Small restaurant kitchens can't keep staff at the fryer. The work is hot, greasy and repetitive, and burns are common. They need a six-axis collaborative arm that stands on the frying bench, lifts a basket out of the oil, shakes it, tips it and puts it back. Cooks keep working beside it without a fence, and teach it new positions by leading it by hand.

We are a specialist maker and sell through dealers. Their fitters install the arm, change a faulty joint with hand tools, and also sell it with other tools, so the tool face must be ISO 9409-1-50-4-M6. The arm must hold its load when power fails. No cable may hang outside it between the foot and the last joint.

The bench has four M8 threads on 168 × 290 mm. The basket measures 290 × 165 × 130 mm; two upright 5 mm wires, 18 mm apart, carry its handle. The oil reaches 180 °C. The control cabinet exists.

We machine, fabricate, paint and assemble in house. Regular suppliers cast, forge, mould, extrude, stamp, print, grind, plate and build electronics.

| Need | Target |
|---|---|
| Yearly volume | 300 |
| Payload, gripper included | 10 kg |
| Reach, shoulder axis to tool face | 1,300 mm |
| Loaded basket with its fittings | 3.5 kg |
| Quarter turn about the base, full payload | 1.5 s |
| Base turn | at least 180° each way |
| Basket out of place | still taken at 2 mm |
| Steady contact force on a person | at most 140 N (ISO/TS 15066) |
| Supply | 48 V, 1,050 W continuous |
| Surroundings | IP54, 0 to 45 °C |
| Mass with mounting, gripper and basket | at most 50 kg, for two people |
| Mounting footprint | at most 225 × 380 mm |
| Build cost without cabinet | €9,500 |

---

**What full reach costs the shoulder**

The hardest case is 10 kg held at 1,300 mm. The payload alone asks 10 × 9.81 × 1.3 = 128 Nm of the shoulder. I estimate another 153 Nm for the links, so about 281 Nm in all. Frying is milder: basket and gripper weigh 4.9 kg, which brings the total to about 225 Nm, even with the basket's centre 0.26 m past the tool face. Each kilogram at the elbow costs 0.62 × 9.81 = 6.1 Nm, so mass beyond the shoulder matters more than mass in the foot.

I split the reach into 620 mm from shoulder to elbow, 559 to the wrist and 121 to the tool face. The joints sit beside each other, not in forks. A fork carries its link on both sides but stops it from folding past. With side-by-side joints each drive is a closed barrel with a neck, and a neighbouring link plugs into the neck.

One drive size for all six axes would be simplest to stock. But a large drive in place of a small one at the elbow adds 3 kg in bought pieces alone, or 18 Nm that the shoulder doesn't have. I use three sizes: large for base and shoulder, medium for the elbow, small for the last three. The base carries no weight about its own axis, but its bearing takes the shoulder's whole moment as tilt. It therefore gets the same drive and housing as the shoulder, which saves a pattern and a spare part. Axes 5 and 6 share a housing too, so six joints need four patterns.

**Torque, axis by axis**

Each joint has a frameless motor, a strain wave gear, a crossed roller bearing and a power-off brake, all hollow. A closed, uncooled motor gives about 16 kPa of shear in its air gap for long periods.

- Shoulder and base: 16 kPa × π/2 × 55² × 40 mm = 3.04 Nm; times 120:1 and 0.78 efficiency, 285 Nm. A ratio of 100 would give 237 Nm and fail. The joint is rated at 281 Nm, 459 at peaks.
- Elbow: a gap of 57 × 18 mm gives 1.47 Nm, or 138 Nm at the joint. It is rated at 135 Nm and needs about 116. This rating and the shoulder's pass by only 1 to 2% on a guessed shear and efficiency, so they stand only once the motors' heat is measured at 45 °C.
- Wrist axes: tipping the basket puts its centre 0.38 m from the wrist, so 3.5 × 9.81 × 0.38 = 13 Nm, about 17 with gripper and flange. The 34 × 14 mm gap gives 32 Nm through 100:1.

The small roller bearing carries 11.3 kN × 56.5/2 mm = 319 Nm of tilt at rest; the forearm and payload put about a third of that on it. The large brake holds 5 × 120 = 600 Nm, the medium 264 and the small 70, so each axis stays put when power fails.

**Feeling a cook's hand**

Contact could be read from motor current. But the gear loses (1 / 0.78 − 1) × 281 = 79 Nm, and 0.4 m from the axis that hides 198 N, which is already over the limit. So the torque is measured after the gear. A 42CrMo4 steel ring joins hub and rim by four beams only, 11 mm wide and 13 high in the large size, with a gauge on each flank. Its rim is also the spigot that enters the neighbouring link. The same sensors let a person lead the arm, with buttons on the last cap.

**Links, seams and the yearly 300**

The links are hollow castings in A356. The upper arm could be an extruded tube, but its ends open to 164 and 128 mm and would need two bonded joints. The forearm swings 132 mm aside, which brings the tool axis back into line with the forearm's roll axis, and no straight tube does that. Die casting needs tools that 300 arms a year won't repay, and milling hollow housings from solid wastes most of the block. The cost target therefore settles on sand casting with cores and machined ends. At the upper arm's waist, 110 mm outside and 101 inside, the peak 459 Nm gives 459,000 / 37,800 mm³ = 12 MPa.

A fitter has to open any seam. Each is a spigot in a socket, clocked by a pin in an open slot and held by radial screws under a sprung steel band. Tilt is the hard case: the 459 Nm peak puts 2 × 459 / (16 × 0.077 m) = 745 N on the worst of sixteen M5, and friction at 6 kN holds 0.15 × 6,000 = 900 N. The seam at the forearm's root is tighter: the elbow's 217 Nm peak can put 2 × 217 / (12 × 0.041 m) = 882 N on one screw, so its hold isn't shown until the friction is measured. An O-ring seals each seam, an axial lip seal each turning gap, and a foam gasket each moulded PC-ABS cap.

The drive slides into its housing as one cartridge from the output end; its sensor and boards follow. At the elbow, the 98 mm motor housing leaves only 2 mm all round in a 102 mm bore, so two flutes, 4 mm deep, let its leads pass.

**Wires through the middle**

Slip rings would allow endless turning, but add wear and cost in six places. I run fine-stranded wires through an 11 mm bore instead. A full turn over 179 mm of free length stretches the outermost strand by at most 3.3 mm, which slack covers; how many turns the strands last has to be tested. That sets the limit at 360° each way; the elbow has 160°. The supply passes from board to board. Apart from the feed into the foot, only the gripper's loops lie outside, past the last joint.

**Taking hold of a greasy basket**

The gripper is bought and squeezes with 400 N. Flat jaws on a flat block would have about 2 × 400 × 0.1 = 80 N of greasy friction at a mean radius near 15 mm, or 1.2 Nm. The loaded basket's centre lies 139 mm beside the block and 96 below it, so when tipped it twists the block with up to 3.5 × 9.81 × 0.169 = 5.8 Nm, and it would turn. The block therefore has a 12 × 30 mm key on each side, and the jaws have matching pockets. Both edges have 1.5 mm lead-ins. Each jaw opens 10 mm over a 6 mm key. The jaws are PPSU, because acetal softens well below the oil's 180 °C.

**Standing on the bench**

The foot's bolts lie on a 156 mm square, which doesn't match the bench. A 200 × 340 × 20 mm plate joins the two and gives the foot bolts 17 mm of thread. It is long enough for the connector to end 161 mm from the centre, within the plate's edge. The peak moment pulls 459 / (2 × 0.168) = 1,370 N on each of two bench bolts.

Assembly runs from the foot outward. Each harness is threaded before its housing is closed, and the caps go on before the gripper. For service, a cap gives access to the drive board; opening two seams frees a whole joint, though the base joint's wires have to be released from under the foot.

**Check**

- Reach: met, 620 + 559 + 121 = 1,300 mm.
- Payload: missed at full stretch. With the load's centre at the tool face the shoulder needs about 281 Nm straight out and an estimated 285 in the worst pose, 1% over its rating, and each 100 mm beyond the face adds 10 Nm. So 10 kg has to be held nearer in, with its centre at most about 0.19 m past the face for the wrist's sake. Before the arm is sold as one that carries 10 kg there at full stretch, the shoulder needs a gear set and motor rated for (285 + 19) × 1.1 = 334 Nm, a tenth being for the guessed weights, which makes the housing that it shares with the base wider, heavier and dearer. The elbow would then bear about 116 + 19 = 135 Nm, all of its rating, so the forearm has to be weighed first.
- Basket of 3.5 kg: met, about 17 of 32 Nm at the wrist. By the same shear rule the small drive falls 2 Nm short of its 34 Nm rating, which must come down to 31.
- Quarter turn: met by calculation. With ramps of 0.5 s to and from 120°/s it takes 1.25 s, and some 30 kg m² × 4.2 rad/s² = 126 of the base's 281 Nm.
- Base turn: met, 360° each way.
- Basket out of place: met, 3 mm along the jaws' faces and 4 mm across.
- Contact force: missed between the jaws, which squeeze with 400 N against 140, between the links and the plate or foot, and between the jaws and the forearm, where a hand could be crushed; elsewhere to be tested. The gripper must close with at most 140 N until the keys are in their pockets; its maker has to say whether it can. At 120°/s the outstretched tool face moves at 2.1 × 1.3 = 2.7 m/s, so a safe speed beside cooks has to be worked out.
- Supply: met, 48 × 20 + 24 × 3.1 = 1,034 W. The controller must hold the motors' sum to 20 A, with 30 A for seconds.
- IP54 and 0 to 45 °C: to be tested.
- Mass: met. The budget is 39.5 kg; I estimate the pieces at about 44 kg, to be weighed, so that budget must be raised or the pieces lightened. Stronger drives in base and shoulder, for 10 kg at full stretch, may add 50 − 44 = 6 kg at most.
- Footprint: met, 200 × 340 mm.
- Power failure, tool face, cable routing and joint exchange: met by layout; exchange time to be tested.
- Volume: served by sand castings and turned parts; whether our shop's hours cover 300 a year isn't shown yet.
- Cost: not costed, which must be done before release. Shared drives, four housing patterns and sand casting serve it.

Still open: at the far ends of their ranges the links can meet the plate or the foot, a wrist folded right back brings the jaws against the forearm, and only the controller prevents either. A hand could be crushed there, so before any arm goes to a kitchen, a safety-rated function must watch the joints' angles together and stop the arm while a hand still fits in the gap. This costs some low and some folded poses, and whether the existing cabinet can do it has to be worked out. The model doesn't have this function yet, nor the stronger drives for 10 kg at full stretch: its shoulder and base still have the 281 Nm ones and their housing.

Known trade-offs: a joint forced through a whole turn with all power off must be homed again. The jaws' channels have 0.04 mm of room, so some will need fitting by hand.

design.py (build123d, millimetres) builds the pieces and their assembly, and ends with product, the parts list, where each made piece names the folder of its shop programs. Part 1 of 3:

FILE: design.py
"""Six-axis collaborative arm, 10 kg and 1,300 mm, with a torque sensor in each joint and a gripper for fry baskets."""
from dataclasses import dataclass
from functools import cache
from math import cos, dist, hypot, pi, radians, sin, sqrt, tan

from build123d import *


# ---------------------------------------------------------------- axes
SHOULDER_HEIGHT, UPPER_ARM, FOREARM, WRIST = 190, 620, 559, 121
POSE = (-36.3, 35, 115.7, 191.5, -28.5, -62)  # degrees from the upright arm
LIMITS = (360, 360, 160, 360, 360, 360)

# ---------------------------------------------------------------- fits and threads
# Screws are set in medium threadlocker, which also seals the radial threads; those through caps and jaws have a dry nylon patch.
FIT, PRESS, GLUE, LEAD_IN = 0.02, 0.02, 0.04, 0.5  # off a spigot's diameter; off a dowel's hole; on a bonded bore; chamfer
PITCH = {2.5: 0.45, 3: 0.5, 4: 0.7, 5: 0.8, 6: 1, 8: 1.25}
CLEAR = {2.5: 2.9, 3: 3.4, 4: 4.5, 5: 5.5, 6: 6.6, 8: 9}
CAP_HEAD = {2.5: 4.5, 3: 5.5, 4: 7, 5: 8.5, 6: 10, 8: 13}
BUTTON_HEAD = {2.5: (4.7, 1.4), 3: (5.7, 1.65), 4: (7.6, 2.2), 5: (9.5, 2.75)}
DRILL_POINT, JIG_POINT = 140, 118
DIAMOND_LAND, DIAMOND_PLAY = 0.3, 0.03  # a diamond pin's two lands, as a share of its diameter; off the diameter over them

# ---------------------------------------------------------------- castings, seams and caps
WALL, RIM_WALL, SEAM_TILT = 4, 6, 15
LIP_SET_IN, LIP_HEIGHT = 3.2, 2.5  # the lip that locates a cap
SEAM_GAP, BAND_T, BAND_SPLIT = 0.5, 0.8, 1  # the band's split is in degrees
# The radial screws are tightened crosswise to 6 kN (M5) and 4 kN (M4), so that friction alone carries a seam's peak moment.
SOCKET_WALL, SOCKET_LEDGE, RADIAL_THREAD, LINK_FIT = 5, 3.5, 11, 0.1
RELIEF, CORE_STOCK = 5, 1.5  # behind a socket's ledge the opening is cored small, and milled that deep round the sensor board
RIM_SEAL, RIM_SEAL_W, RIM_SEAL_NIP = (-6, 5), 3.5, 0.3  # bore and seat against the spigot; its lip runs on the back of the sensor's rim
CLOCK_PIN, CLOCK_PIN_LENGTH, CLOCK_Z, CLOCK_SLOT = 4, 8, -5.5, (4.1, 7.5)  # a spigot's pin slides into an open slot of its socket
LEAD_FLUTE, LEAD_FLUTE_DEPTH = 20, 4  # flutes in the elbow's ledge let the motor's leads pass as the drive slides in
CORD, CORD_CHAMFER = 1.5, 2.1  # an O-ring is squeezed 16% between a spigot's chamfer and its socket's corner
CAP_WALL, CAP_EDGE, CAP_SKIRT = 2.5, 8, ((0, 0), (2.5, 0.8), (6, 3.5))  # skirt: height, set-in
CAP_WELL, CAP_BOSS, CAP_FLOOR, SCOOP_SPAN = 6, 9.4, 2, (0.04, 0.78)  # the scoop's foot and brow, as shares of the flank
GASKET_T, GASKET_GAP, WASHER_T = 2, 1.4, 0.5  # closed-cell foam, squeezed by 30%
POST_SHIM = 1  # picked in steps of 0.1, until a gauge on the gasket's seat finds the cap's posts at their height

# ---------------------------------------------------------------- common to all drives
TUBE_D, TUBE_END, TUBE_TAPER, TUBE_BORE, LINER_BORE = 14, 13.4, 2, 12, 11
SHAFT_BORE, SHAFT_END, SHAFT_FLAT, SHAFT_SHOULDER = 15, 19, 8.8, 23
CAM_HUB, CAM_PRESS = 26, 0.04  # the wave generator is pressed onto the shaft's ground and flatted end, with sealant
CAM_CLEAR = 0.2  # its collar clears the shaft, and holds the front bearing's inner ring against the shaft's shoulder
TUBE_SEAL, TUBE_SEAL_W = 20, 3  # a lip seal in the nose of that hub runs on the hardened cable tube
TUBE_BEARING = (15, 21, 4)  # 6702-ZZ between the two code rings: it centres the output's ring and the tube's free end
TUBE_SLIDE, TUBE_FLOAT = 0.01, 0.3  # the output's ring slides in that bearing as the drive warms: off its journal, and the room along it
BALL_BORE, BALL_D, BALL_W = 20, 32, 7  # bearing 6804-2RS, whose contact seals keep the gear's grease from motor and brake
BOSS_D, BOSS_LIP, SPRING_GAP, SPRING_FREE = 36, 28.5, 0.6, 0.8
END_TURN, SEAL_W, PILOT, BEARING_LIP, SHIM = 5.5, 5, 3, 5, 0.2
# Both clamps of the small size's thin roller bearing keep a gap, so the screws' whole force passes through its rings: 36 kN inside and 15 kN outside.
RACE_RING, RACE_BORE, RACE_SHOULDERS, RACE_DOWELS, CLAMP_GAP, CLAMP_PILOT, HEAD_NOTCH = 2.5, 19, (51, 61), 38, 0.3, 1, 6
COLLAR_ROOT = 0.4  # radius between the small gear case's collar and the wall that carries the outer clamp
SENSOR_RIM, SENSOR_BACK, SENSOR_RECESS, FOIL_T = 8, -1, 0.5, 0.25
GAUGE, GAUGE_LEAD, GAUGE_PITCH, GAUGE_STAND, GAUGE_HOLE = (3, 3, 0.2), (0.4, 9), 2, 0.5, 0.8
BRIDGE_T, BRIDGE_LEG, BRIDGE_BAR, BRIDGE_SET_OFF, BRIDGE_FOOT, BRIDGE_CORNER = 1.5, 8, 10, 6.2, 10, 7
TIE_HOLE, TIE_SPAN = 3.6, 8
CARRIER_T, CARRIER_BORE, BOARD_T, BOARD_BORE, LIGHT_SLOT, HEAVY_SLOT = 4, 40, 1.6, 17, (9.5, 8), (19.5, 10)
READER_D, READER_CIRCLE, READER_LUG, READER_SPACER, BOARD_SPACER, STUD, POST_STUD = 48, 52, 4, 9, 18, 3.5, 8
READER_PIN, READER_PIN_LENGTH, READER_PIN_SINK, READER_PIN_PLAY, READER_PIN_CIRCLE = 2, 18, 3, 0.1, 47  # two dowels locate carrier and reader on the brake
MOTOR_CODE, OUTPUT_CODE, CODE_SEATS, CODE_FACE, CODE_SCREW, CODE_SCREW_Z, LEAD_HOLE = 38, 26, (0.5, 4), 11.4, (2, 4), (2.2, 9.8), 6
CAP_POSTS = ((15, 24), (-19, 31), (-19, -31), (15, -24))  # small size; the others spread them
BOARD_R, BOARD_SIDE, BOARD_FRONT = 41, 35.5, 32
DRIVE_PLUGS = {"shaft": (25, -10.5), "link": (25, 10.5), "motor": (-5, 30), "brake": (5.5, -31), "reader": (-6, -32.5),
               "shaft data": (17, -10.5), "link data": (17, 4), "winding": (-25, -21), "keys": (-32, 0)}  # J1 to J9
READER_PLUG, EDGE_PLUG = (0, -16.5), 14.5  # the two larger motors plug in from the side, their pins this far from the board's edge
# Nets in the order of their plugs' pins. The heavy feed runs from the base to the elbow, the light one through the wrist.
HEAVY_FEED = (*["+48V"] * 3, "+24V", "STO_A", "STO_B", *["GND"] * 4, "PE")
LIGHT_FEED = (*["+48V"] * 3, "+24V", "STO_A", "STO_B", *["GND"] * 3, "PE")
FUSED_FEED, TOOL_FEED = (*["+48V_WRIST"] * 3, *LIGHT_FEED[3:]), ("+24V", "GND", "PE")
BUS, TORQUE = ("TX_P", "TX_N", "RX_P", "RX_N"), ("+3V3", "GND", "POLL", "TORQUE_A", "TORQUE_B")
PHASES, COIL, WINDING, KEYS = ("U", "V", "W"), ("+24V_SAFE", "BRAKE"), ("T_MOTOR", "GND"), ("+3V3", "KEYS", "GND")
ENCODER = ("+3V3", "GND", "SCK", "MOSI", "MISO", "CS_MOTOR", "CS_OUTPUT", "CS_TURNS")
TOOL_IO = ("+24V_TOOL", "GND", "OUT1", "OUT2", "IN1", "IN2")


@dataclass(frozen=True)
class Size:
    """One size of joint drive. Z runs from the turning seam toward the cap, X toward the housing's neck."""
    name: str
    mouth: float  # across the turning seam
    seam: float  # across the cap seam
    band: float  # width of the seam band
    spread: float  # of posts and board, against the small size
    count: int  # screws in a ring
    screw: float  # of the fixed rings
    hub_screw: float
    cup_screw: float
    radial_screw: tuple  # thread, length
    radials: tuple  # count, angle of the first
    rim_fit: float  # play of the sensor's rim in its socket; the small size's is H7/g6
    flange: tuple  # diameter, thickness, screw circle
    seat: tuple  # heights at which the flange screws' heads bear, and the drive on its housing
    bearing: tuple  # bore, race, outside, width, inner and outer screw circles
    seal: float  # the sensor's neck, on which the lip seal runs
    beam: float  # width of the sensor's four beams
    corner: float  # radius at their roots
    tie_height: float  # of the harness's tie above the drive board
    hub_t: float
    gear: tuple  # size, ratio, pitch diameter, length
    ring: tuple  # rigid ring: diameter, width, screw circle
    cup: tuple  # boss of the flexible cup: diameter, thickness, screw circle
    nest: float  # how far the motor's front bearing reaches into the wave generator
    cam_seat: float  # length of the wave generator's press fit
    motor: tuple  # stator diameter, stator bore, rotor bore, stack
    brake: tuple  # diameter, height
    lengths: tuple  # of the flange, bearing, sensor, cup, motor and brake screws
    dowels: tuple  # lengths: through the roller bearing, and into the rigid ring
    ports: str  # the bus ports on the shaft plug and on the link plug; A, the way in, faces the base

    spigot = property(lambda s: s.mouth - 2 * SOCKET_WALL)
    case = property(lambda s: s.bearing[2] + 2 * (s.screw - 1))
    # A thin roller bearing has no holes: its rings are clamped, which puts its rollers on a wider circle.
    thin = property(lambda s: s.bearing[4] < s.bearing[0])
    pilot = property(lambda s: RACE_BORE if s.thin else s.bearing[0])
    face_z = property(lambda s: -SEAM_GAP - s.band)
    band_z = property(lambda s: -SEAM_GAP - s.band / 2)
    radial_z = property(lambda s: s.face_z + s.radial_screw[0] + 1.5)
    opening = property(lambda s: s.spigot - 2 * SOCKET_LEDGE)
    cored = property(lambda s: s.opening - 2 * CORE_STOCK)
    head_z = property(lambda s: s.screw + 0.5)
    bearing_z = property(lambda s: s.flange[1])
    seat_z = property(lambda s: s.seat[1])
    race_z = property(lambda s: s.bearing_z + RACE_RING * s.thin)
    collar_z = property(lambda s: s.race_z - CLAMP_PILOT)
    hub_z = property(lambda s: s.race_z + s.bearing[3])
    race_ring_z = property(lambda s: s.hub_z - BEARING_LIP - CLAMP_GAP)
    tube_z = property(lambda s: s.hub_z - PILOT)
    cup_z = property(lambda s: s.hub_z + s.hub_t)
    sensor_screw_z = property(lambda s: s.cup_z - SHIM - s.lengths[2] - 0.6)
    dowel_out = property(lambda s: (s.dowels[0] - s.bearing[3]) / 2)
    motor_z = property(lambda s: s.cup_z + s.gear[3])
    ring_z = property(lambda s: s.motor_z - s.ring[1])
    ring_thread = property(lambda s: max(2 * s.screw + 2, s.lengths[4] - (s.brake_z + 1 - s.ring_z) + 1.5 * PITCH[s.screw]))
    boss_z = property(lambda s: s.motor_z - 1 - s.nest)
    cam_z = property(lambda s: s.boss_z - 5.5)
    shaft_z = property(lambda s: s.boss_z - 0.5 - s.cam_seat)
    nose_z = property(lambda s: s.shaft_z - 0.3 - TUBE_SEAL_W)
    stack_z = property(lambda s: s.boss_z + 2 + BALL_W + 1 + END_TURN)
    stack_end = property(lambda s: s.stack_z + s.motor[3])
    plate_z = property(lambda s: s.stack_end + END_TURN + 2.5)
    brake_z = property(lambda s: s.plate_z + 3.5)
    carrier_z = property(lambda s: s.brake_z + s.brake[1])
    reader_z = property(lambda s: s.carrier_z + CARRIER_T + READER_SPACER)
    board_z = property(lambda s: s.carrier_z + CARRIER_T + BOARD_SPACER)
    tube_end = property(lambda s: s.board_z + 4)
    post_z = property(lambda s: s.board_z + BOARD_T + BRIDGE_T + POST_SHIM)
    window_r = property(lambda s: s.seal / 2 + 2.5)
    gauge_r = property(lambda s: sqrt((s.window_r + s.corner) ** 2 - (s.beam / 2 + s.corner) ** 2) + GAUGE[0] / 2 + 0.1)
    recess_r = property(lambda s: s.spigot / 2 - SENSOR_RIM - 1.5)
    sensor_board_r = property(lambda s: s.opening / 2 - 0.6)
    tie_x = property(lambda s: s.window_r + 5)
    posts = property(lambda s: [(round(x * s.spread), round(y * s.spread)) for x, y in CAP_POSTS])
    plugs = property(lambda s: {name: (x * s.spread, BOARD_SIDE * s.spread - EDGE_PLUG if name == "motor" and s is not SMALL else y * s.spread) for name, (x, y) in DRIVE_PLUGS.items()})
    # Screw rings: the motor's leave a gap at 90 degrees for its leads, and neighbouring rings are staggered.
    flange_holes = property(lambda s: circle_of(s.flange[2], s.count, 90 + 180 / s.count))
    outer_holes = property(lambda s: circle_of(s.bearing[5], s.count, 90))
    inner_holes = property(lambda s: circle_of(s.bearing[4], s.count, 0))
    cup_holes = property(lambda s: circle_of(s.cup[2], s.count, 180 / s.count))
    motor_holes = property(lambda s: circle_of(s.ring[2], s.count, 90 + 180 / s.count))
    lead_angles = property(lambda s: [90, 270 - 360 / s.count])
    # Class 12.9 screws and diamond shims carry the output's torque; a pilot centres each drilled ring, and one hardened diamond pin clocks it.
    outer_dowels = property(lambda s: circle_of(s.bearing[5], 0 if s.thin else 1, 90 - 90 / s.count))
    inner_dowels = property(lambda s: circle_of(RACE_DOWELS if s.thin else s.bearing[4], 2 if s.thin else 1, 180 / s.count))
    sensor_dowels = property(lambda s: [] if s.thin else s.inner_dowels)
    ring_dowels = property(lambda s: circle_of(s.ring[2], 1, 90 + 90 / s.count))
    brake_holes = property(lambda s: circle_of(s.brake[0] - 7, 3, 30))
    sensor_board_holes = property(lambda s: circle_of(2 * s.sensor_board_r - 6, 4, 45))
    radial_angles = property(lambda s: [s.radials[1] + k * 360 / s.radials[0] for k in range(s.radials[0])])
    pin_angle = property(lambda s: 180 + s.radials[1] - 180 / s.radials[0])


LARGE = Size("Large", mouth=164, seam=172, band=14, spread=1.6, count=10, screw=5, hub_screw=5, cup_screw=6, radial_screw=(5, 12), radials=(16, 11.25), rim_fit=LINK_FIT,
             flange=(150, 10, 139), seat=(5.5, 10), bearing=(55, 85, 120, 15, 65, 105), seal=75, beam=11, corner=4.5, tie_height=22,
             hub_t=7, gear=(32, 120, 82, 42), ring=(110, 14, 100), cup=(52, 4, 40), nest=5, cam_seat=16,
             motor=(90, 56, 40, 40), brake=(84, 16.5), lengths=(14, 30, 40, 14, 85, 25), dowels=(30, 14), ports="AB")
MEDIUM = Size("Medium", mouth=128, seam=142, band=12, spread=1.25, count=8, screw=4, hub_screw=5, cup_screw=5, radial_screw=(4, 10), radials=(16, 11.25), rim_fit=LINK_FIT,
              flange=(120, 8.5, 111), seat=(8, 12), bearing=(35, 66, 95, 15, 45, 83), seal=55, beam=9, corner=3.5, tie_height=13,
              hub_t=6, gear=(25, 120, 64, 34), ring=(98, 10, 91), cup=(38, 3, 27), nest=6, cam_seat=10,
              motor=(84, 58, 30, 18), brake=(68, 13.5), lengths=(12, 25, 35, 12, 60, 22), dowels=(26, 12), ports="BA")
SMALL = Size("Small", mouth=92, seam=107, band=14, spread=1, count=6, screw=3, hub_screw=5, cup_screw=4, radial_screw=(5, 12), radials=(12, 0), rim_fit=0.04,
             flange=(87, 7, 81), seat=(8.5, 14), bearing=(45, 56.5, 70, 10, 27, 78), seal=35, beam=2.5, corner=3, tie_height=14,
             hub_t=5, gear=(20, 100, 51, 18), ring=(70, 8, 62), cup=(34, 3.5, 25), nest=0, cam_seat=5,
             motor=(55, 35, 26, 14), brake=(54, 13.5), lengths=(12, 10, 30, 8, 55, 22), dowels=(8, 8), ports="BA")
SIZES = (LARGE, MEDIUM, SMALL)


@dataclass(frozen=True)
class Housing:
    """A barrel for a drive, with a neck whose socket takes the next link."""
    name: str
    size: Size
    seam_z: float
    neck: Size
    neck_z: float
    reach: float  # from the barrel's axis to the seam at the neck's end
    clip: float  # angle of the band's screw

    socket = property(lambda h: Location(Plane((h.reach, 0, h.neck_z), x_dir=(0, 0, 1), z_dir=(1, 0, 0))))
    rim = property(lambda h: Pos(0, 0, h.seam_z) * Rot(0, -SEAM_TILT, 0))
    ledge_z = property(lambda h: h.size.seat_z + 3 * h.size.screw + 2)


SHOULDER_HOUSING = Housing("Shoulder housing", LARGE, 157, LARGE, 87, 102, 221)
ELBOW_HOUSING = Housing("Elbow housing", MEDIUM, 122, MEDIUM, 70.5, 84, 135)
ROLL_HOUSING = Housing("Roll housing", SMALL, 123, MEDIUM, 67, 84, 0)
WRIST_HOUSING = Housing("Wrist housing", SMALL, 100, SMALL, 64, 68, 45)


@dataclass(frozen=True)
class Cap:
    """A cap stands square on its slanted seam: full at the back, scooped over the neck."""
    name: str
    housing: Housing
    height: float
    top: float  # radius of the end face before rounding
    shift: float  # of the end face toward the neck
    bulge: float
    scoop: float
    post: float  # length of the posts that it is screwed to

    seat_z = property(lambda c: c.housing.size.post_z + c.post)


LARGE_CAP = Cap("Large cap", SHOULDER_HOUSING, 73, 59, 6, 2.5, 3.5, 27)
MEDIUM_CAP = Cap("Medium cap", ELBOW_HOUSING, 50, 46.5, 4, 3, 3.5, 13)
SMALL_CAP = Cap("Small cap", WRIST_HOUSING, 56, 37, 6, 1, 2.5, 17)
KEYPAD_CAP = Cap("Keypad cap", WRIST_HOUSING, 63, 31, 10, 3, 0, 17)
ROLL_POST = SMALL_CAP.post + ROLL_HOUSING.seam_z - WRIST_HOUSING.seam_z
KEYPAD_D, KEYPAD_T, KEYPAD_HOLE = 44, 1.2, 9

# ---------------------------------------------------------------- base
BENCH = 188  # the bench's top above the basket's floor, which hangs in the fryer
PLATE, PLATE_CORNER, PLATE_BOLTS = (200, 340, 20), 16, (168, 290)
FOOT_BOLTS, FOOT_SIDE, FOOT_EAR, FOOT_T, FOOT_PIN, FOOT_PINS = 156, 176, 14, 14, 5, ((70, -68), (-70, 68))
FOOT_PIN_LENGTH, FOOT_PIN_SHANK = 20, 12  # a round pin and a diamond pin locate the foot on its plate
BASE_HEIGHT = SHOULDER_HEIGHT - SHOULDER_HOUSING.neck_z
BASE_ROOT, BASE_BORE, DRAFT = 168, 153, 1.5
COVER_D, COVER_T, COVER_RECESS, COVER_SCREWS = 169, 1.5, 4, 161
INLET_Y, INLET_Z, INLET_PAD, INLET_HOLE, INLET_SCREWS, INLET_PLUG = 89, 45, 46, 20, 32, 72  # M23 panel receptacle
INSERT_D, INSERT_Z, INSERT_BARB, INSERT_CATCH = 17, (-16, 12), 0.4, -13  # its contact insert latches in from behind

# ---------------------------------------------------------------- links
ARM_LENGTH = UPPER_ARM - SHOULDER_HOUSING.reach - ELBOW_HOUSING.reach
ARM_LAND = 5  # a plain collar beside each band
ARM_ROWS = ((ARM_LAND, 82), (20, 75.5), (40, 66.5), (70, 58), (120, 55.5), (220, 55.5), (320, 55), (375, 55.5), (410, 59), (ARM_LENGTH - ARM_LAND, 64))  # along, radius
FORE_LENGTH = FOREARM - ROLL_HOUSING.neck_z - WRIST_HOUSING.reach
FORE_SIDE = WRIST_HOUSING.reach + WRIST_HOUSING.neck_z
FORE_ROWS = ((-SMALL.face_z, 0, 46, 0), (55, 0, 43.5, 3), (105, 12, 41.5, 20), (160, 38, 40.5, 28), (215, 69, 39.5, 29),
             (270, 100, 37.5, 27), (325, 124, 36, 17), (376, FORE_SIDE, 38.5, 3), (FORE_LENGTH, FORE_SIDE, 46, 0))  # along, aside, radius, lean
BASE_CLIP, FORE_CLIP, FLANGE_CLIP = 41, 75, 285
DAMPER_SQUEEZE, DAMPER_T, DAMPER_BORE, DAMPER_SLIT = 1.5, 20, 5, 2  # foam plugs that keep the harness off the forearm's wall
DAMPER_ROWS = {"Upper": 2, "Middle": 4, "Lower": 6}

# ---------------------------------------------------------------- tool flange: ISO 9409-1-50-4-M6
FLANGE_LENGTH = WRIST - WRIST_HOUSING.neck_z
ISO_REGISTER, ISO_RECESS, ISO_CIRCLE, ISO_PIN, ISO_DEPTH = 63, 31.5, 50, 6, 6
FLANGE_WAIST, FLANGE_KNEE, FLANGE_BLEND, FLANGE_ROOM, FLANGE_FLOOR = 76, -40, 28, 68, -41
TOOL_SOCKET_X, TOOL_SOCKET_Z, TOOL_SOCKET_SEAT = 44, -22.5, 14
TOOL_BOARD_D, TOOL_BOARD_HOLES, TOOL_SPACER = 62, ((0, 26), (0, -26)), 5
TOOL_PLUGS = {"arm": (3, 9), "tool": (15, 0), "arm data": (3, -5)}  # J1 to J3

# ---------------------------------------------------------------- gripper and basket; X toward the handle, Z up from the flange face
ADAPTER, ADAPTER_CORNER, ADAPTER_SPIGOT, GRIPPER_SCREWS = (96, 84, 8), 4, 4, (74, 62)
GRIPPER, GRIPPER_SINK, GUIDE = (88, 78, 54), 11.5, (44, 84, 12)
GUIDE_Z = -ADAPTER[2] - GRIPPER[2] - GUIDE[2]
SIDE_COVER, SIDE_SCREWS = (80, 48), (72, 38)
STROKE, RESERVE, FINGER, FINGER_SEAT = 10, 2, (16, 8, 33), 4  # from the gripped block a slide opens by the stroke, and could close by the reserve
JAW_T, JAW_STEM, JAW_PADDLE, JAW_LENGTH, JAW_CORNER, JAW_EDGE = 14, 26, (51, 56), 84, 8, 1
JAW_KEY, KEY_PLAY, KEY_LEAD_IN, JAW_WELL, JAW_WASHER = 6, 0.2, 1.5, (12.5, 4), (4.3, 12, 1)
JAW_SCREWS = (GUIDE_Z - 10, GUIDE_Z - 28)
BLOCK, BLOCK_X, BLOCK_Z, BLOCK_KEY, CLAMP_T, CLAMP_APRON, CLAMP_SCREWS = (24, 60, 50), -14, -135, (12, 30), 8, 16, (40, 34)
REST_PIN, REST_PIN_LENGTH, REST_PLATE, REST_SCREWS = 8, 28, (24, 32, 2), (13, 23)
BASKET_TOP, BASKET_FLOOR, BASKET_DEPTH, BASKET_Z, MESH, HOOK_GAUGE = (290, 165), (260, 140), 130, -166, 12, 90
WIRE, HANDLE_GAUGE, HANDLE_LENGTH, HANDLE_RISE, HANDLE_LOOP = 5, 18, 210, 19, 44


# ================================================================ features
def circle_of(d, count, start):
    """Points on a screw circle."""
    return [(d / 2 * cos(a), d / 2 * sin(a)) for a in (radians(start + 360 * k / count) for k in range(count))]


def corners(w, h):
    return [(x * w / 2, y * h / 2) for x, y in ((1, 1), (-1, 1), (-1, -1), (1, -1))]


def chamfered(outline):
    """The (diameter, z) corners of a turned outline; a third number chamfers that corner."""
    points = []
    for k, (d, z, *cut) in enumerate(outline):
        if not cut:
            points.append((d, z))
            continue
        for d2, z2, *_ in (outline[k - 1], outline[(k + 1) % len(outline)]):
            share = cut[0] / hypot((d2 - d) / 2, z2 - z)
            points.append((d + (d2 - d) * share, z + (z2 - z) * share))
    return points


def half_section(outline):
    """The sketch of a turned outline, to be revolved about Z."""
    return Face(Wire.make_polygon([(d / 2, 0, z) for d, z in chamfered(outline)]))


def ring_section(bore, d, z0, z1):
    return half_section([(bore, z0), (d, z0), (d, z1), (bore, z1)])


def disc(place, radius):
    return place * Face(Wire.make_circle(radius))


def point_length(d, point=DRILL_POINT):
    return d / 2 / tan(radians(point / 2))


@cache
def drilled(d, depth, point=DRILL_POINT):
    """A drilled hole that goes down from the origin."""
    return Solid.revolve(half_section([(0, 0), (d, 0), (d, -depth), (0, -depth - point_length(d, point))]), 360, Axis.Z)


@cache
def tapped(d, depth):
    """A tapped hole that goes down from the origin, drilled two pitches past its thread."""
    core, end = d - PITCH[d], depth + 2 * PITCH[d]
    outline = [(0, 0.5), (d, 0.5), (d, -depth), (core, -depth), (core, -end), (0, -end - point_length(core))]
    return Solid.revolve(half_section(outline), 360, Axis.Z)


@cache
def countersunk(d, depth):
    """A clearance hole for an ISO 10642 head that lies flush with the origin."""
    head = 2.24 * d
    outline = [(0, 0.5), (head + 1, 0.5), (CLEAR[d], (CLEAR[d] - head) / 2), (CLEAR[d], -depth), (0, -depth)]
    return Solid.revolve(half_section(outline), 360, Axis.Z)


def from_above(points, z):
    return [Pos(x, y, z) for x, y in points]


def from_below(points, z):
    return [Pos(x, y, z) * Rot(180, 0, 0) for x, y in points]


def outward(points, z):
    """Upright places with their X pointing away from the axis."""
    return [Location(Plane((x, y, z), x_dir=(x, y, 0))) for x, y in points]


def radial(d, z, angles):
    """Places round a diameter, with their Z pointing outward."""
    return [Rot(0, 0, a) * Pos(d / 2, 0, z) * Rot(0, 90, 0) for a in angles]


def seat_d(s):
    """The seat under a seam band."""
    return s.mouth - 2 * BAND_T


def socket_screws(s):
    return radial(seat_d(s) - 0.6, s.radial_z, s.radial_angles)


def socket_cuts(s, clip):
    """What is cut for a socket: its bore with the relief behind it, the radial screw holes, the clocking pin's slot and the band screw's thread."""
    bore = [(0, s.face_z - RELIEF), (s.opening, s.face_z - RELIEF), (s.opening, s.face_z), (s.spigot, s.face_z), (s.spigot, -SEAM_GAP - LEAD_IN),
            (s.spigot + 2 * (LEAD_IN + SEAM_GAP), 0), (0, 0)]
    slot = Solid.make_box(SOCKET_WALL + 1, *CLOCK_SLOT, Plane((s.spigot / 2 - 1, -CLOCK_SLOT[0] / 2, -SEAM_GAP - CLOCK_SLOT[1])))
    return [Solid.revolve(half_section(bore), 360, Axis.Z),
            *[place * countersunk(s.radial_screw[0], SOCKET_WALL) for place in socket_screws(s)],
            Rot(0, 0, s.pin_angle) * slot,
            radial(seat_d(s), s.band_z, [clip])[0] * tapped(2.5, SOCKET_WALL)]


def spigot_cuts(s):
    """The radial threads and the clocking pin's hole in a spigot."""
    return [*[place * tapped(s.radial_screw[0], RADIAL_THREAD) for place in radial(s.spigot, s.radial_z, s.radial_angles)],
            radial(seat_d(s), CLOCK_Z, [s.pin_angle])[0] * drilled(CLOCK_PIN - PRESS, CLOCK_PIN_LENGTH + 1, JIG_POINT)]


def spigot_section(s):
    """The spigot at the end of a cast link."""
    return half_section([(0, s.face_z), (s.spigot - LINK_FIT, s.face_z, CORD_CHAMFER), (s.spigot - LINK_FIT, 0), (0, 0)])


def rim_seal_size(s):
    return [s.spigot + more for more in RIM_SEAL]


def spigot_bore(s):
    return s.spigot - 2 * (s.radial_screw[1] - 3)


# ================================================================ housings
def barrel_ring(h, t, wall=0):
    """Place and radius of the barrel's section, t of the way from its mouth to its slanted seam."""
    radius = (h.size.mouth + (h.size.seam - h.size.mouth) * (1 - (1 - t) ** 2)) / 2
    return Pos(0, 0, t * h.seam_z) * Rot(0, -t * SEAM_TILT, 0), radius - wall


def on_barrel(h, z, angle, wall):
    place, radius = barrel_ring(h, z / (h.seam_z + (h.size.seam / 2 - wall) * cos(angle) * sin(radians(SEAM_TILT))), wall)
    return (place * Pos(radius * cos(angle), radius * sin(angle), 0)).position


def neck_blend(h, radius, wall, low, high):
    """The saddle that flows from the neck's round end into the barrel, which it meets between two heights."""
    x, sunk = h.reach + h.neck.face_z, wall + 0.4
    wrap = radians(96 if h.neck.mouth > h.size.mouth else 84)
    rails = []
    for k in range(24):
        across, up = sin(2 * pi * k / 24), -cos(2 * pi * k / 24)
        z, angle = (low + high + (high - low) * up) / 2, wrap * across
        start, end = Vector(x, radius * across, h.neck_z + radius * up), on_barrel(h, z, angle, sunk)
        normal = (on_barrel(h, z, angle + 0.01, sunk) - end).cross(on_barrel(h, z + 1, angle, sunk) - end).normalized()
        knee = end + (start - end - normal * (start - end).dot(normal)) * (0.55 + 0.25 * up * up)
        rails.append([start * (1 - t) ** 2 + knee * 2 * t * (1 - t) + end * t * t for t in (0.25, 0.5, 0.75, 1)])
    ends = [Wire.make_circle(r, Plane((at, 0, h.neck_z), x_dir=(0, 0, -1), z_dir=(1, 0, 0))) for at, r in ((x, radius), (-20, 10))]
    saddles = [Wire(Edge.make_spline(list(points), periodic=True, parameters=list(range(25)))) for points in zip(*rails)]
    faces = [*Shell.make_loft([ends[0], *saddles]).faces(), *Shell.make_loft([saddles[-1], ends[1]], True).faces(), *map(Face, ends)]
    return Solid(Shell(faces)).fix()


@cache
def housing_skin(h):
    r = h.neck.mouth / 2
    crest = h.seam_z + h.size.seam / 2 * sin(radians(SEAM_TILT))
    with BuildPart() as skin:
        loft([disc(*barrel_ring(h, k / 4)) for k in range(5)])
        add(neck_blend(h, r, 0, max(h.neck_z - r - 10, 1), min(h.neck_z + r + 10, crest - 1)))
    return skin.part


@cache
def housing_room(h):
    """The cored room, above the ledge that the drive is screwed to"""
    r = h.neck.opening / 2
    first = h.ledge_z / h.seam_z
    sections = [disc(Pos(0, 0, h.ledge_z), barrel_ring(h, first, WALL + 1.5)[1]),
                *[disc(*barrel_ring(h, first + (1 - first) * k / 4, WALL)) for k in (1, 2, 3)], disc(*barrel_ring(h, 1, RIM_WALL))]
    with BuildPart() as room:
        loft(sections)
        add(neck_blend(h, r - CORE_STOCK, WALL + 1.5, max(h.neck_z - r - 8, h.ledge_z + 2), h.neck_z + r + 3))
    return room.part


def lead_flutes(s, depth=LEAD_FLUTE_DEPTH):
    """Centres of the flutes in a housing's ledge; the large and small motors leave their leads room in the plain bore."""
    return [circle_of(s.case + 1 + 2 * depth - LEAD_FLUTE, 1, angle)[0] for angle in s.lead_angles if s is MEDIUM]


def make_housing(h):
    s = h.size
    with BuildPart() as housing:
        add(housing_skin(h))
        extrude(disc(h.rim, s.seam / 2 - LIP_SET_IN), LIP_HEIGHT)
        extrude(disc(h.socket * Pos(0, 0, h.neck.face_z), seat_d(h.neck) / 2), h.neck.band)
        add(housing_room(h), mode=Mode.SUBTRACT)
        extrude(disc(h.rim, s.seam / 2 - RIM_WALL), LIP_HEIGHT, mode=Mode.SUBTRACT)
        # seats for the rim seal and for the drive's flange, which is bedded on liquid gasket, and the flange's threads
        seal = rim_seal_size(s)[1]
        revolve(half_section([(0, 0), (seal + 2 * LEAD_IN, 0), (seal, LEAD_IN), (seal, RIM_SEAL_W), (0, RIM_SEAL_W)]), Axis.Z, mode=Mode.SUBTRACT)
        revolve(half_section([(0, 0), (s.flange[0], 0), (s.flange[0], s.seat_z), (s.case + 1, s.seat_z), (s.case + 1, h.ledge_z + 1), (0, h.ledge_z + 1)]), Axis.Z, mode=Mode.SUBTRACT)
        with Locations(from_below(s.flange_holes, s.seat_z)):
            add(tapped(s.screw, 2 * s.screw + 2), mode=Mode.SUBTRACT)
        for x, y in lead_flutes(s):
            extrude(disc(Pos(x, y, s.seat_z), LEAD_FLUTE / 2), h.ledge_z + 1 - s.seat_z, mode=Mode.SUBTRACT)
        with Locations(h.socket):
            add(socket_cuts(h.neck, h.clip), mode=Mode.SUBTRACT)
    return housing.part


# ================================================================ caps, gaskets and bands
def cap_base(c):
    return c.housing.rim * Pos(0, 0, GASKET_GAP)


def cap_top(c):
    return cap_base(c) * Pos(c.shift, 0, c.height)


def cap_scoop(c, wall):
    """A ring that hollows the flank over the neck and runs out at both sides, leaving a creased brow."""
    foot, edge = Vector(c.housing.size.seam / 2 - CAP_SKIRT[-1][1], 0, CAP_SKIRT[-1][0]), Vector(c.top + c.shift, 0, c.height)
    low, high = (foot + (edge - foot) * share for share in SCOOP_SPAN)
    radius = (high - low).length ** 2 / (8 * c.scoop) + c.scoop / 2
    centre = (low + high) / 2 + Vector(0, 1, 0).cross(high - low).normalized() * (radius - c.scoop)
    axis = c.shift / 2 - c.bulge - 1.5 * c.scoop
    return cap_base(c) * Pos(axis, 0, centre.Z) * Rot(0, 0, 180) * Solid.make_torus(centre.X - axis, radius + wall)


@cache
def cap_body(c, wall=0):
    base, r = cap_base(c), c.housing.size.seam / 2 - wall
    skirt_h, skirt_r = CAP_SKIRT[-1][0], r - CAP_SKIRT[-1][1]
    flank = []
    for t in (0, 0.25, 0.5, 0.75, 1):
        back = skirt_r + (c.top - 0.7 * wall - c.shift - skirt_r) * t + c.bulge * sin(pi * t)
        front = skirt_r + (c.top - 0.7 * wall + c.shift - skirt_r) * t
        flank.append(disc(base * Pos((front - back) / 2, 0, skirt_h + (c.height - wall - skirt_h) * t), (front + back) / 2))
    with BuildPart() as body:
        loft(flank)
        fillet(body.faces().sort_by(Axis.Z)[-1].edges(), CAP_EDGE - wall)
        loft([disc(base * Pos(0, 0, z), r - set_in) for z, set_in in CAP_SKIRT], ruled=True)
        if c.scoop:
            add(cap_scoop(c, wall), mode=Mode.SUBTRACT)
    return body.part


def cap_bosses(c):
    return [Solid.make_cone(CAP_BOSS / 2, CAP_BOSS / 2 + 1, 50, Plane((x, y, c.seat_z))) for x, y in c.housing.size.posts]


def cap_wells(c):
    """The screws' wells and holes, and the hole for the keypad's lead, all with draft."""
    well = Solid.revolve(half_section([(0, 0), (CLEAR[3], 0), (CLEAR[3] + 0.1, CAP_FLOOR), (CAP_WELL, CAP_FLOOR), (CAP_WELL + 1.2, 50), (0, 50)]), 360, Axis.Z)
    wells = [place * well for place in from_above(c.housing.size.posts, c.seat_z)]
    if c is KEYPAD_CAP:
        wells.append(cap_top(c) * Pos(0, 0, -CAP_WALL) * Solid.make_cone(KEYPAD_HOLE / 2, KEYPAD_HOLE / 2 + 1, CAP_WALL))
    return wells


@cache
def cap_room(c):
    with BuildPart() as room:
        add(cap_body(c, CAP_WALL))
        add(cap_bosses(c), mode=Mode.SUBTRACT)
    return room.part


def make_cap(c):
    with BuildPart() as cap:
        add(cap_body(c))
        add(cap_room(c), mode=Mode.SUBTRACT)
        add(cap_wells(c), mode=Mode.SUBTRACT)
    return cap.part


def gasket_size(s):
    return s.seam - 2 * LIP_SET_IN, s.seam - 0.4


def make_gasket(s):
    with BuildPart() as gasket:
        revolve(ring_section(*gasket_size(s), 0, GASKET_T), Axis.Z)
    return gasket.part


def band_width(s):
    return s.band - 0.4


def make_band(s):
    """A rolled strip that springs over a socket's screws; its one screw lies opposite its split."""
    with BuildPart() as band:
        section = Rot(0, 0, 180 + BAND_SPLIT / 2) * ring_section(seat_d(s), s.mouth, -band_width(s) / 2, band_width(s) / 2)
        revolve(section, Axis.Z, 360 - BAND_SPLIT)
        with Locations(radial(s.mouth, 0, [0])):
            Hole(CLEAR[2.5] / 2, 2 * BAND_T)
    return band.part


# ================================================================ base and links
def make_mounting_plate():
    with BuildPart() as plate:
        with BuildSketch():
            RectangleRounded(*PLATE[:2], PLATE_CORNER)
        extrude(amount=PLATE[2])
        chamfer(plate.edges().group_by(Axis.Z)[-1], 1)
        with Locations(from_above(corners(*PLATE_BOLTS), PLATE[2])):
            CounterBoreHole(CLEAR[8] / 2, CAP_HEAD[8] / 2 + 0.5, 9)
        with Locations(from_above(corners(FOOT_BOLTS, FOOT_BOLTS), PLATE[2])):
            Hole(8 / 2)
        with Locations(from_above(FOOT_PINS, PLATE[2])):
            Hole((FOOT_PIN - PRESS) / 2)
    return plate.part


BASE_SOCKET = Pos(0, 0, BASE_HEIGHT) * Rot(0, 0, 90)
INLET = Pos(0, INLET_Y, INLET_Z) * Rot(-90, 0, 0)


def foot_outline(z):
    """The square foot with an ear at each corner, drawn in by its draft at height z."""
    less = z * tan(radians(DRAFT))
    with BuildSketch(Plane.XY.offset(z)) as outline:
        Rectangle(FOOT_SIDE - 2 * less, FOOT_BOLTS)
        Rectangle(FOOT_BOLTS, FOOT_SIDE - 2 * less)
        with Locations(corners(FOOT_BOLTS, FOOT_BOLTS)):
            Circle(FOOT_EAR - less)
        fillet([v for v in outline.vertices() if abs(max(abs(v.X), abs(v.Y)) - FOOT_SIDE / 2 + less) < 0.01], 20 + less)
    return outline.sketch.face()


def base_room(stock=0):
    top, rise, slope, ledge = BASE_HEIGHT + LARGE.face_z, LARGE.band + stock, 2 * tan(radians(DRAFT)), LARGE.cored
    return [(0, -stock), (BASE_BORE + slope * stock, -stock), (BASE_BORE - slope * FOOT_T, FOOT_T), (ledge, top), (ledge - slope * rise, top + rise), (0, top + rise)]


def base_casting(stock=0):
    """The outside of the base as cast, with that much stock under its foot, on its socket and on its pad."""
    top, rise, slope = BASE_HEIGHT + LARGE.face_z, LARGE.band + stock, 2 * tan(radians(DRAFT))
    with BuildPart() as base:
        loft([foot_outline(-stock), foot_outline(FOOT_T)], ruled=True)
        revolve(half_section([(0, FOOT_T), (BASE_ROOT, FOOT_T), (LARGE.mouth, top), (LARGE.mouth - slope * rise, top + rise), (0, top + rise)]), Axis.Z)
        fillet([e for e in base.edges().filter_by(GeomType.CIRCLE) if abs(e.radius - BASE_ROOT / 2) < 0.01], 3)
        with BuildSketch(Plane.XZ.offset(-INLET_Y - stock)):  # pad for the connector
            with Locations((0, INLET_Z)):
                Circle(INLET_PAD / 2)
            Polygon((-INLET_PAD / 2 - 1.5, -stock), (INLET_PAD / 2 + 1.5, -stock), (INLET_PAD / 2, INLET_Z), (-INLET_PAD / 2, INLET_Z), align=None)
        extrude(amount=20)
    return base.part


def make_base():
    with BuildPart() as base:
        add(base_casting())
        revolve(half_section(base_room()), Axis.Z, mode=Mode.SUBTRACT)
        revolve(ring_section(seat_d(LARGE), LARGE.mouth + 2, BASE_HEIGHT + LARGE.face_z, BASE_HEIGHT), Axis.Z, mode=Mode.SUBTRACT)
        with Locations(BASE_SOCKET):
            add(socket_cuts(LARGE, BASE_CLIP), mode=Mode.SUBTRACT)
        with Locations(from_above(corners(FOOT_BOLTS, FOOT_BOLTS), FOOT_T)):
            CounterBoreHole(CLEAR[8] / 2, CAP_HEAD[8] / 2 + 1, 6, FOOT_T)
        with Locations(from_above(FOOT_PINS, FOOT_T)):
            Hole((FOOT_PIN + FIT) / 2, FOOT_T)
        # recess and threads for the cover
        extrude(disc(Pos(), COVER_D / 2 + 0.5), COVER_RECESS, mode=Mode.SUBTRACT)
        with Locations(from_below(circle_of(COVER_SCREWS, 4, 45), COVER_RECESS)):
            add(tapped(3, 6), mode=Mode.SUBTRACT)
        with Locations(INLET):
            Hole(INLET_HOLE / 2, 18)
            with Locations(circle_of(INLET_SCREWS, 4, 45)):
                add(tapped(3, 6.5), mode=Mode.SUBTRACT)
    return base.part


def make_base_cover():
    with BuildPart() as cover:
        with BuildSketch():
            Circle(COVER_D / 2)
            with Locations(circle_of(COVER_SCREWS, 4, 45)):
                Circle(CLEAR[3] / 2, mode=Mode.SUBTRACT)
        extrude(amount=COVER_T)
    return cover.part


ARM_END = Pos(0, 0, ARM_LENGTH) * Rot(180, 0, 0)


def arm_section(rows):
    with BuildSketch(Plane.XZ) as section:
        with BuildLine():
            Spline([(r, z) for z, r in rows])
            Polyline(rows[-1][::-1], (rows[-1][1], ARM_LENGTH), (0, ARM_LENGTH), (0, 0), (rows[0][1], 0), rows[0][::-1])
        make_face()
    return section.sketch.face()


def arm_room():
    rows = [(ARM_LAND, spigot_bore(LARGE) / 2), (ARM_ROWS[1][0], ARM_ROWS[1][1] - 7.5), *[(z, r - WALL - 0.5) for z, r in ARM_ROWS[2:-2]],
            (ARM_ROWS[-2][0], spigot_bore(MEDIUM) / 2 + 0.5), (ARM_ROWS[-1][0], spigot_bore(MEDIUM) / 2)]
    return arm_section(rows)


def make_upper_arm():
    with BuildPart() as arm:
        revolve(arm_section(ARM_ROWS), Axis.Z)
        revolve(arm_room(), Axis.Z, mode=Mode.SUBTRACT)
        for s, end in ((LARGE, Pos()), (MEDIUM, ARM_END)):
            revolve(end * spigot_section(s), Axis.Z)
            extrude(disc(end, spigot_bore(s) / 2), s.face_z, mode=Mode.SUBTRACT)
            with Locations(end):
                add(spigot_cuts(s), mode=Mode.SUBTRACT)
    return arm.part


FORE_STATIONS = [Pos(aside, 0, -along) * Rot(0, -lean, 0) for along, aside, _, lean in FORE_ROWS]
FORE_END = FORE_STATIONS[-1]


def fore_sections(inside=False):
    radii = [r for _, _, r, _ in FORE_ROWS]
    if inside:
        radii = [SMALL.cored / 2, *[r - WALL for r in radii[1:-1]], spigot_bore(SMALL) / 2]
    return [disc(place, r) for place, r in zip(FORE_STATIONS, radii)]


def make_forearm():
    with BuildPart() as arm:
        loft(fore_sections())
        extrude(disc(Pos(0, 0, SMALL.face_z), seat_d(SMALL) / 2), SMALL.band)
        revolve(FORE_END * spigot_section(SMALL), Axis(FORE_END))
        loft(fore_sections(inside=True), mode=Mode.SUBTRACT)
        extrude(disc(FORE_END, spigot_bore(SMALL) / 2), SMALL.face_z, mode=Mode.SUBTRACT)
        add(socket_cuts(SMALL, FORE_CLIP), mode=Mode.SUBTRACT)
        with Locations(FORE_END):
            add(spigot_cuts(SMALL), mode=Mode.SUBTRACT)
    return arm.part


def make_damper(name):
    """A slit foam plug. It is clipped round the harness outside the wrist end, and pushed along it to its depth with a rod."""
    r = FORE_ROWS[DAMPER_ROWS[name]][2] - WALL + DAMPER_SQUEEZE
    with BuildPart() as damper:
        with BuildSketch():
            Circle(r)
            Circle(DAMPER_BORE / 2, mode=Mode.SUBTRACT)
            Rectangle(DAMPER_SLIT, 2 * r, align=(Align.CENTER, Align.MIN), mode=Mode.SUBTRACT)
        extrude(amount=DAMPER_T)
    return damper.part


TOOL_SOCKET = Pos(TOOL_SOCKET_X, 0, TOOL_SOCKET_Z) * Rot(0, 90, 0)
ISO_HOLES, ISO_PIN_AT = circle_of(ISO_CIRCLE, 4, 45), (ISO_CIRCLE / 2, 0)

def tool_flange_outline():
    s, face = SMALL, -FLANGE_LENGTH
    return [(0, face + ISO_DEPTH), (ISO_RECESS, face + ISO_DEPTH), (ISO_RECESS, face, LEAD_IN), (ISO_REGISTER - FIT, face, LEAD_IN),
            (ISO_REGISTER - FIT, face + ISO_DEPTH), (FLANGE_WAIST, face + ISO_DEPTH, 1), (FLANGE_WAIST, FLANGE_KNEE), (s.mouth, face + 29, 1.5),
            (s.mouth, s.face_z), (seat_d(s), s.face_z), (seat_d(s), -SEAM_GAP), (s.spigot, -SEAM_GAP, LEAD_IN), (s.spigot, s.face_z),
            (s.opening, s.face_z), (s.opening, face + 30), (FLANGE_ROOM, face + 22), (FLANGE_ROOM, FLANGE_FLOOR), (0, FLANGE_FLOOR)]


def make_tool_flange():
    with BuildPart() as flange:
        revolve(half_section(tool_flange_outline()), Axis.Z)
        fillet(flange.edges().filter_by(GeomType.CIRCLE).filter_by_position(Axis.Z, FLANGE_KNEE - 0.1, FLANGE_KNEE + 0.1), FLANGE_BLEND)
        add(socket_cuts(SMALL, FLANGE_CLIP)[1:], mode=Mode.SUBTRACT)
        with Locations(from_below(ISO_HOLES, -FLANGE_LENGTH)):
            add(tapped(6, 10), mode=Mode.SUBTRACT)
        with Locations(from_below([ISO_PIN_AT], -FLANGE_LENGTH)):
            add(drilled(ISO_PIN + FIT, 8), mode=Mode.SUBTRACT)
        with Locations(from_above(TOOL_BOARD_HOLES, FLANGE_FLOOR)):
            add(tapped(2.5, 5), mode=Mode.SUBTRACT)
        extrude(disc(TOOL_SOCKET, TOOL_SOCKET_SEAT / 2), 5, mode=Mode.SUBTRACT)
        with Locations(TOOL_SOCKET):
            Hole(8 / 2, 9)  # M8 x 1
    return flange.part


# ================================================================ the drives' made pieces
READER_HOLES, READER_PINS = circle_of(READER_CIRCLE, 3, 90), circle_of(READER_PIN_CIRCLE, 2, 0)


def through(*patterns):
    """Holes along Z through the piece that is being built; each pattern is its points and a diameter."""
    for points, d in patterns:
        if points:
            with Locations(points):
                Hole(d / 2, 200)


def sensor_outline(s):
    pilot, bore, rim, shoulder = s.pilot - FIT, s.pilot - 5, 2 * s.recess_r, s.bearing_z - SHIM
    return [(bore, s.face_z + SENSOR_RECESS, 1), (rim, s.face_z + SENSOR_RECESS), (rim, s.face_z), (s.spigot - s.rim_fit, s.face_z, CORD_CHAMFER),
            (s.spigot - s.rim_fit, SENSOR_BACK, LEAD_IN), (s.seal, SENSOR_BACK), (s.seal, shoulder, LEAD_IN),
            (pilot, shoulder), (pilot, s.bearing_z + PILOT, LEAD_IN), (bore, s.bearing_z + PILOT, LEAD_IN)]


def sensor_window(s):
    """One of the four windows that leave the gauged beams as the only tie between hub and rim."""
    with BuildSketch() as window:
        Circle(s.spigot / 2 - SENSOR_RIM)
        Circle(s.window_r, mode=Mode.SUBTRACT)
        with Locations((s.beam / 2 / sin(pi / 4), 0)):
            Rectangle(s.spigot, s.spigot, rotation=-45, align=Align.MIN, mode=Mode.INTERSECT)
        fillet([v for v in window.vertices() if abs(v.Y) > 1], s.corner)
    return window.sketch.face()


def make_torque_sensor(s):  # from bar that is quenched and tempered as sold
    with BuildPart() as sensor:
        revolve(half_section(sensor_outline(s)), Axis.Z)
        for turn in range(0, 360, 90):
            extrude(Pos(0, 0, s.face_z) * Rot(0, 0, turn) * sensor_window(s), s.band, dir=(0, 0, 1), mode=Mode.SUBTRACT)
        with Locations(from_below(s.inner_holes, s.face_z)):
            CounterBoreHole(CLEAR[s.hub_screw] / 2, CAP_HEAD[s.hub_screw] / 2 + 0.25, s.sensor_screw_z - s.face_z)
        through((s.sensor_dowels, s.screw - PRESS))
        with Locations(from_below(s.sensor_board_holes, s.face_z)):
            add(tapped(2.5, 4.5), mode=Mode.SUBTRACT)
        add(spigot_cuts(s), mode=Mode.SUBTRACT)
    return sensor.part


def foil_size(s):
    return s.seal + 0.4, rim_seal_size(s)[0] - 1


def make_sensor_foil(s):
    """Self-adhesive film that shuts the windows behind the rim seal, and is too thin to carry torque."""
    return make_ring(*foil_size(s), 0, FOIL_T)


def gauge_places(s):
    """On both flanks of each beam, near its root and at half its height, where torque bends it most and tilt doesn't stretch it."""
    z = (s.face_z + SENSOR_RECESS + SENSOR_BACK) / 2
    return [Rot(0, 0, beam) * Pos(s.gauge_r, 0, z) * Rot(0, 0, flank) * Pos(0, s.beam / 2, 0) for beam in range(45, 360, 90) for flank in (0, 180)]


def sensor_board_at(s):
    return from_below([(0, 0)], s.face_z)[0]


def gauge_pads(s):
    """The two holes of each gauge in the sensor board."""
    return [[tuple((sensor_board_at(s).inverse() * place * Pos(side * GAUGE_PITCH / 2, GAUGE_STAND)).position)[:2] for side in (1, -1)] for place in gauge_places(s)]


def make_sensor_board(s):
    """A ring that lies on the sensor's rim only; it digitises the gauges, and the harness is tied to it."""
    with BuildPart() as board:
        revolve(ring_section(2 * s.window_r, 2 * s.sensor_board_r, 0, BOARD_T), Axis.Z)
        through((s.sensor_board_holes, 2.7), ([(s.tie_x, side * TIE_SPAN / 2) for side in (1, -1)], TIE_HOLE), (sum(gauge_pads(s), []), GAUGE_HOLE))
    return board.part


def flange_outline(s):
    d, top, seal = s.flange[0] - LINK_FIT, s.bearing_z, s.seal + 10
    if s.thin:  # a spigot presses the outer ring into the gear case, and the rim stays clear of the case
        boss, face, back = s.bearing[2] - 2, RIM_SEAL_W, s.collar_z - CLAMP_GAP
        seat = [(s.bearing[2] - FIT, back), (s.bearing[2] - FIT, s.race_z, 0.2), (RACE_SHOULDERS[1], s.race_z)]
    else:
        boss, (face, back) = s.flange[2] - CAP_HEAD[s.screw] - 1, s.seat
        seat = [(s.case, back), (s.case, top + BEARING_LIP, LEAD_IN), (s.bearing[2], top + BEARING_LIP, LEAD_IN), (s.bearing[2], top), (s.bearing[1] + 6, top)]
    return [(seal, 0, LEAD_IN), (boss, 0, LEAD_IN), (boss, face), (d, face), (d, back, LEAD_IN), *seat, (seat[-1][0], top - 0.5), (seal - 4, top - 0.5),
            (seal - 4, SEAL_W + LEAD_IN), (seal, SEAL_W + LEAD_IN)]


def make_mounting_flange(s):
    with BuildPart() as flange:
        revolve(half_section(flange_outline(s)), Axis.Z)
        if s.thin:
            with Locations(from_below(s.outer_holes, RIM_SEAL_W)):
                add(countersunk(s.screw, s.collar_z), mode=Mode.SUBTRACT)
            with BuildSketch():  # the flange screws pass through these notches and bear on the gear case
                for x, y in s.flange_holes:
                    SlotCenterPoint((1.1 * x, 1.1 * y), (x, y), HEAD_NOTCH)
            extrude(amount=s.collar_z, mode=Mode.SUBTRACT)
        else:
            through((s.flange_holes, CLEAR[s.screw]), (s.outer_dowels, s.screw - PRESS))
            with Locations(from_below(s.outer_holes, 0)):
                CounterBoreHole(CLEAR[s.screw] / 2, CAP_HEAD[s.screw] / 2 + 0.25, s.head_z)
    return flange.part


def race_ring_outline(s):
    pilot, d = s.bearing[0] - FIT, RACE_SHOULDERS[0]
    return [(s.pilot, s.bearing_z, LEAD_IN), (d, s.bearing_z, LEAD_IN), (d, s.race_z), (pilot, s.race_z), (pilot, s.race_ring_z, LEAD_IN), (s.pilot, s.race_ring_z, LEAD_IN)]


def make_race_ring(s):
    """Lies under the sensor, and clamps a thin bearing's inner ring to the hub, whose two dowels slide in it."""
    with BuildPart() as ring:
        revolve(half_section(race_ring_outline(s)), Axis.Z)
        through((s.inner_holes, CLEAR[s.hub_screw]))
        with Locations(from_above(s.inner_dowels, s.race_ring_z)):
            add(drilled(s.screw + FIT, s.dowels[0] / 2 + 1), mode=Mode.SUBTRACT)
    return ring.part


def hub_outline(s):
    pilot, front, back = s.bearing[0] - FIT, s.hub_z - BEARING_LIP, s.cup_z + 1.5
    d, shoulder = (RACE_SHOULDERS[0], s.hub_z) if s.thin else (s.seal, s.hub_z + SHIM)
    return [(TUBE_BORE, front, LEAD_IN), (pilot, front, LEAD_IN), (pilot, shoulder), (d, shoulder), (d, back, LEAD_IN), (s.cup[0], back, LEAD_IN),
            (s.cup[0], s.cup_z - SHIM), (TUBE_D + GLUE, s.cup_z - SHIM, LEAD_IN), (TUBE_D + GLUE, s.tube_z), (TUBE_BORE, s.tube_z)]


def hub_dowel_hole(s):
    return s.screw - PRESS if s.thin else s.screw + FIT


def make_output_hub(s):
    with BuildPart() as hub:
        revolve(half_section(hub_outline(s)), Axis.Z)
        through((s.inner_holes, s.hub_screw), (s.cup_holes, s.cup_screw), (s.inner_dowels, hub_dowel_hole(s)))
    return hub.part


def tube_profile(s):
    """The ground outside of the cable tube; a long taper leads the seal's lip up from the code ring's seat."""
    seat = s.carrier_z + CODE_SEATS[1] - 1
    return [(TUBE_D - 0.6, s.tube_z), (TUBE_D, s.tube_z + LEAD_IN), (TUBE_D, seat - TUBE_TAPER), (TUBE_END, seat), (TUBE_END, s.tube_end)]


def make_cable_tube(s):
    return make_turned([(TUBE_BORE, s.tube_z), *tube_profile(s), (TUBE_BORE, s.tube_end)])


def case_outline(s):
    front, back, bore, waist = s.hub_z - BEARING_LIP, s.ring_z + PILOT, s.gear[2] + s.screw, min(s.case, s.ring[0] + 5)
    if s.thin:  # it houses the whole bearing, and its collar lies on the housing's ledge
        collar, relief = s.flange[0] - LINK_FIT, RACE_SHOULDERS[1]
        return [(s.bearing[2], s.collar_z, 0.3), (collar, s.collar_z, 0.2), (collar, s.seat_z, LEAD_IN), (s.case, s.seat_z), (s.case, back, LEAD_IN),
                (s.ring[0], back, LEAD_IN), (s.ring[0], s.ring_z), (bore, s.ring_z), (bore, s.hub_z + 0.5), (relief, s.hub_z + 0.5), (relief, s.hub_z), (s.bearing[2], s.hub_z)]
    step = [(s.case, s.hub_z + 4, LEAD_IN), (waist, s.hub_z + 4)] if waist < s.case else []
    inside = [(bore, s.ring_z), (bore, s.hub_z)]
    if not step:  # a case without a waist is lightened from within, to half a diameter from each ring of threads
        upper, lower, ledge = s.ring[2] - 2 * s.screw, s.bearing[5] - 2 * s.screw, s.hub_z + 3 * s.screw + 1.5
        inside = [(upper, s.ring_z), (upper, ledge), (lower, ledge), (lower, s.hub_z)]
    return [(s.bearing[2], front, LEAD_IN), (s.case, front, LEAD_IN), *step, (waist, back, LEAD_IN), (s.ring[0], back, LEAD_IN),
            (s.ring[0], s.ring_z), *inside, (s.bearing[2], s.hub_z)]


def make_gear_case(s):
    with BuildPart() as case:
        revolve(half_section(case_outline(s)), Axis.Z)
        with Locations(from_above(s.motor_holes, s.ring_z)):
            add(tapped(s.screw, s.ring_thread), mode=Mode.SUBTRACT)
        if s.thin:
            fillet(case.edges().filter_by(GeomType.CIRCLE).sort_by_distance((s.case / 2, 0, s.seat_z))[0], COLLAR_ROOT)
            through((s.outer_holes, s.screw), (s.flange_holes, CLEAR[s.screw]))
        else:
            with Locations(from_below(s.outer_holes, s.hub_z)):
                add(tapped(s.screw, 2 * s.screw + 2), mode=Mode.SUBTRACT)
            with Locations(from_below(s.outer_dowels, s.hub_z)):
                add(drilled(s.screw + FIT, s.dowel_out + 1), mode=Mode.SUBTRACT)
        with Locations(from_above(s.ring_dowels, s.ring_z)):
            add(drilled(s.screw - PRESS, s.dowels[1] / 2 + 1), mode=Mode.SUBTRACT)
    return case.part


def motor_housing_outline(s):
    pilot, bore, floor = s.gear[2] + 4 - FIT, s.motor[0] + GLUE, s.boss_z + 2 + BALL_W
    boss = [(BOSS_D, s.boss_z, LEAD_IN), (BOSS_D, s.motor_z - 1)] if s.nest else []
    return [(BOSS_LIP, s.boss_z), *boss, (pilot, s.motor_z - 1, 0.3), (pilot, s.motor_z), (s.ring[0], s.motor_z, LEAD_IN), (s.ring[0], s.plate_z, LEAD_IN),
            (bore, s.plate_z, LEAD_IN), (bore, s.stack_z), (s.motor[0] - 2, s.stack_z), (s.motor[0] - 2, floor), (BALL_D + GLUE, floor, LEAD_IN),
            (BALL_D + GLUE, floor - BALL_W), (BOSS_LIP, floor - BALL_W)]


def lead_exits(s, d):
    """Where the phase leads and the leads of the winding's thermistor cross a diameter."""
    return radial(d, s.stack_end + 3, s.lead_angles)


def make_motor_housing(s):
    with BuildPart() as housing:
        revolve(half_section(motor_housing_outline(s)), Axis.Z)
        with Locations(from_above(s.motor_holes, s.plate_z)):
            Hole(CLEAR[s.screw] / 2)
        with Locations(lead_exits(s, s.ring[0])):
            Hole(LEAD_HOLE / 2, (s.ring[0] - s.motor[0]) / 2 + 1)
    return housing.part


def end_plate_outline(s):
    front, pilot, back = s.stack_end + 2, s.motor[0] - FIT, s.brake_z + 1
    return [(BALL_D + FIT, front, LEAD_IN), (BOSS_D, front, LEAD_IN), (BOSS_D, s.plate_z - 1.5), (pilot, s.plate_z - 1.5, 0.3), (pilot, s.plate_z),
            (s.ring[0], s.plate_z), (s.ring[0], back, LEAD_IN), (s.brake[0], back, 0.3), (s.brake[0], s.brake_z), (BOSS_LIP, s.brake_z),
            (BOSS_LIP, front + BALL_W + SPRING_GAP), (BALL_D + FIT, front + BALL_W + SPRING_GAP)]


def make_end_plate(s):
    with BuildPart() as plate:
        revolve(half_section(end_plate_outline(s)), Axis.Z)
        with Locations(from_above(s.motor_holes, s.brake_z)):
            Hole(CLEAR[s.screw] / 2)
        with Locations(from_above(s.brake_holes, s.brake_z)):
            Hole(3 / 2)
    return plate.part


def shaft_ends(s):
    """The two flatted ends of the motor shaft, each from its tip to its shoulder."""
    return (s.shaft_z, s.boss_z - 0.5), (s.carrier_z + 3.5, s.brake_z + 0.5)
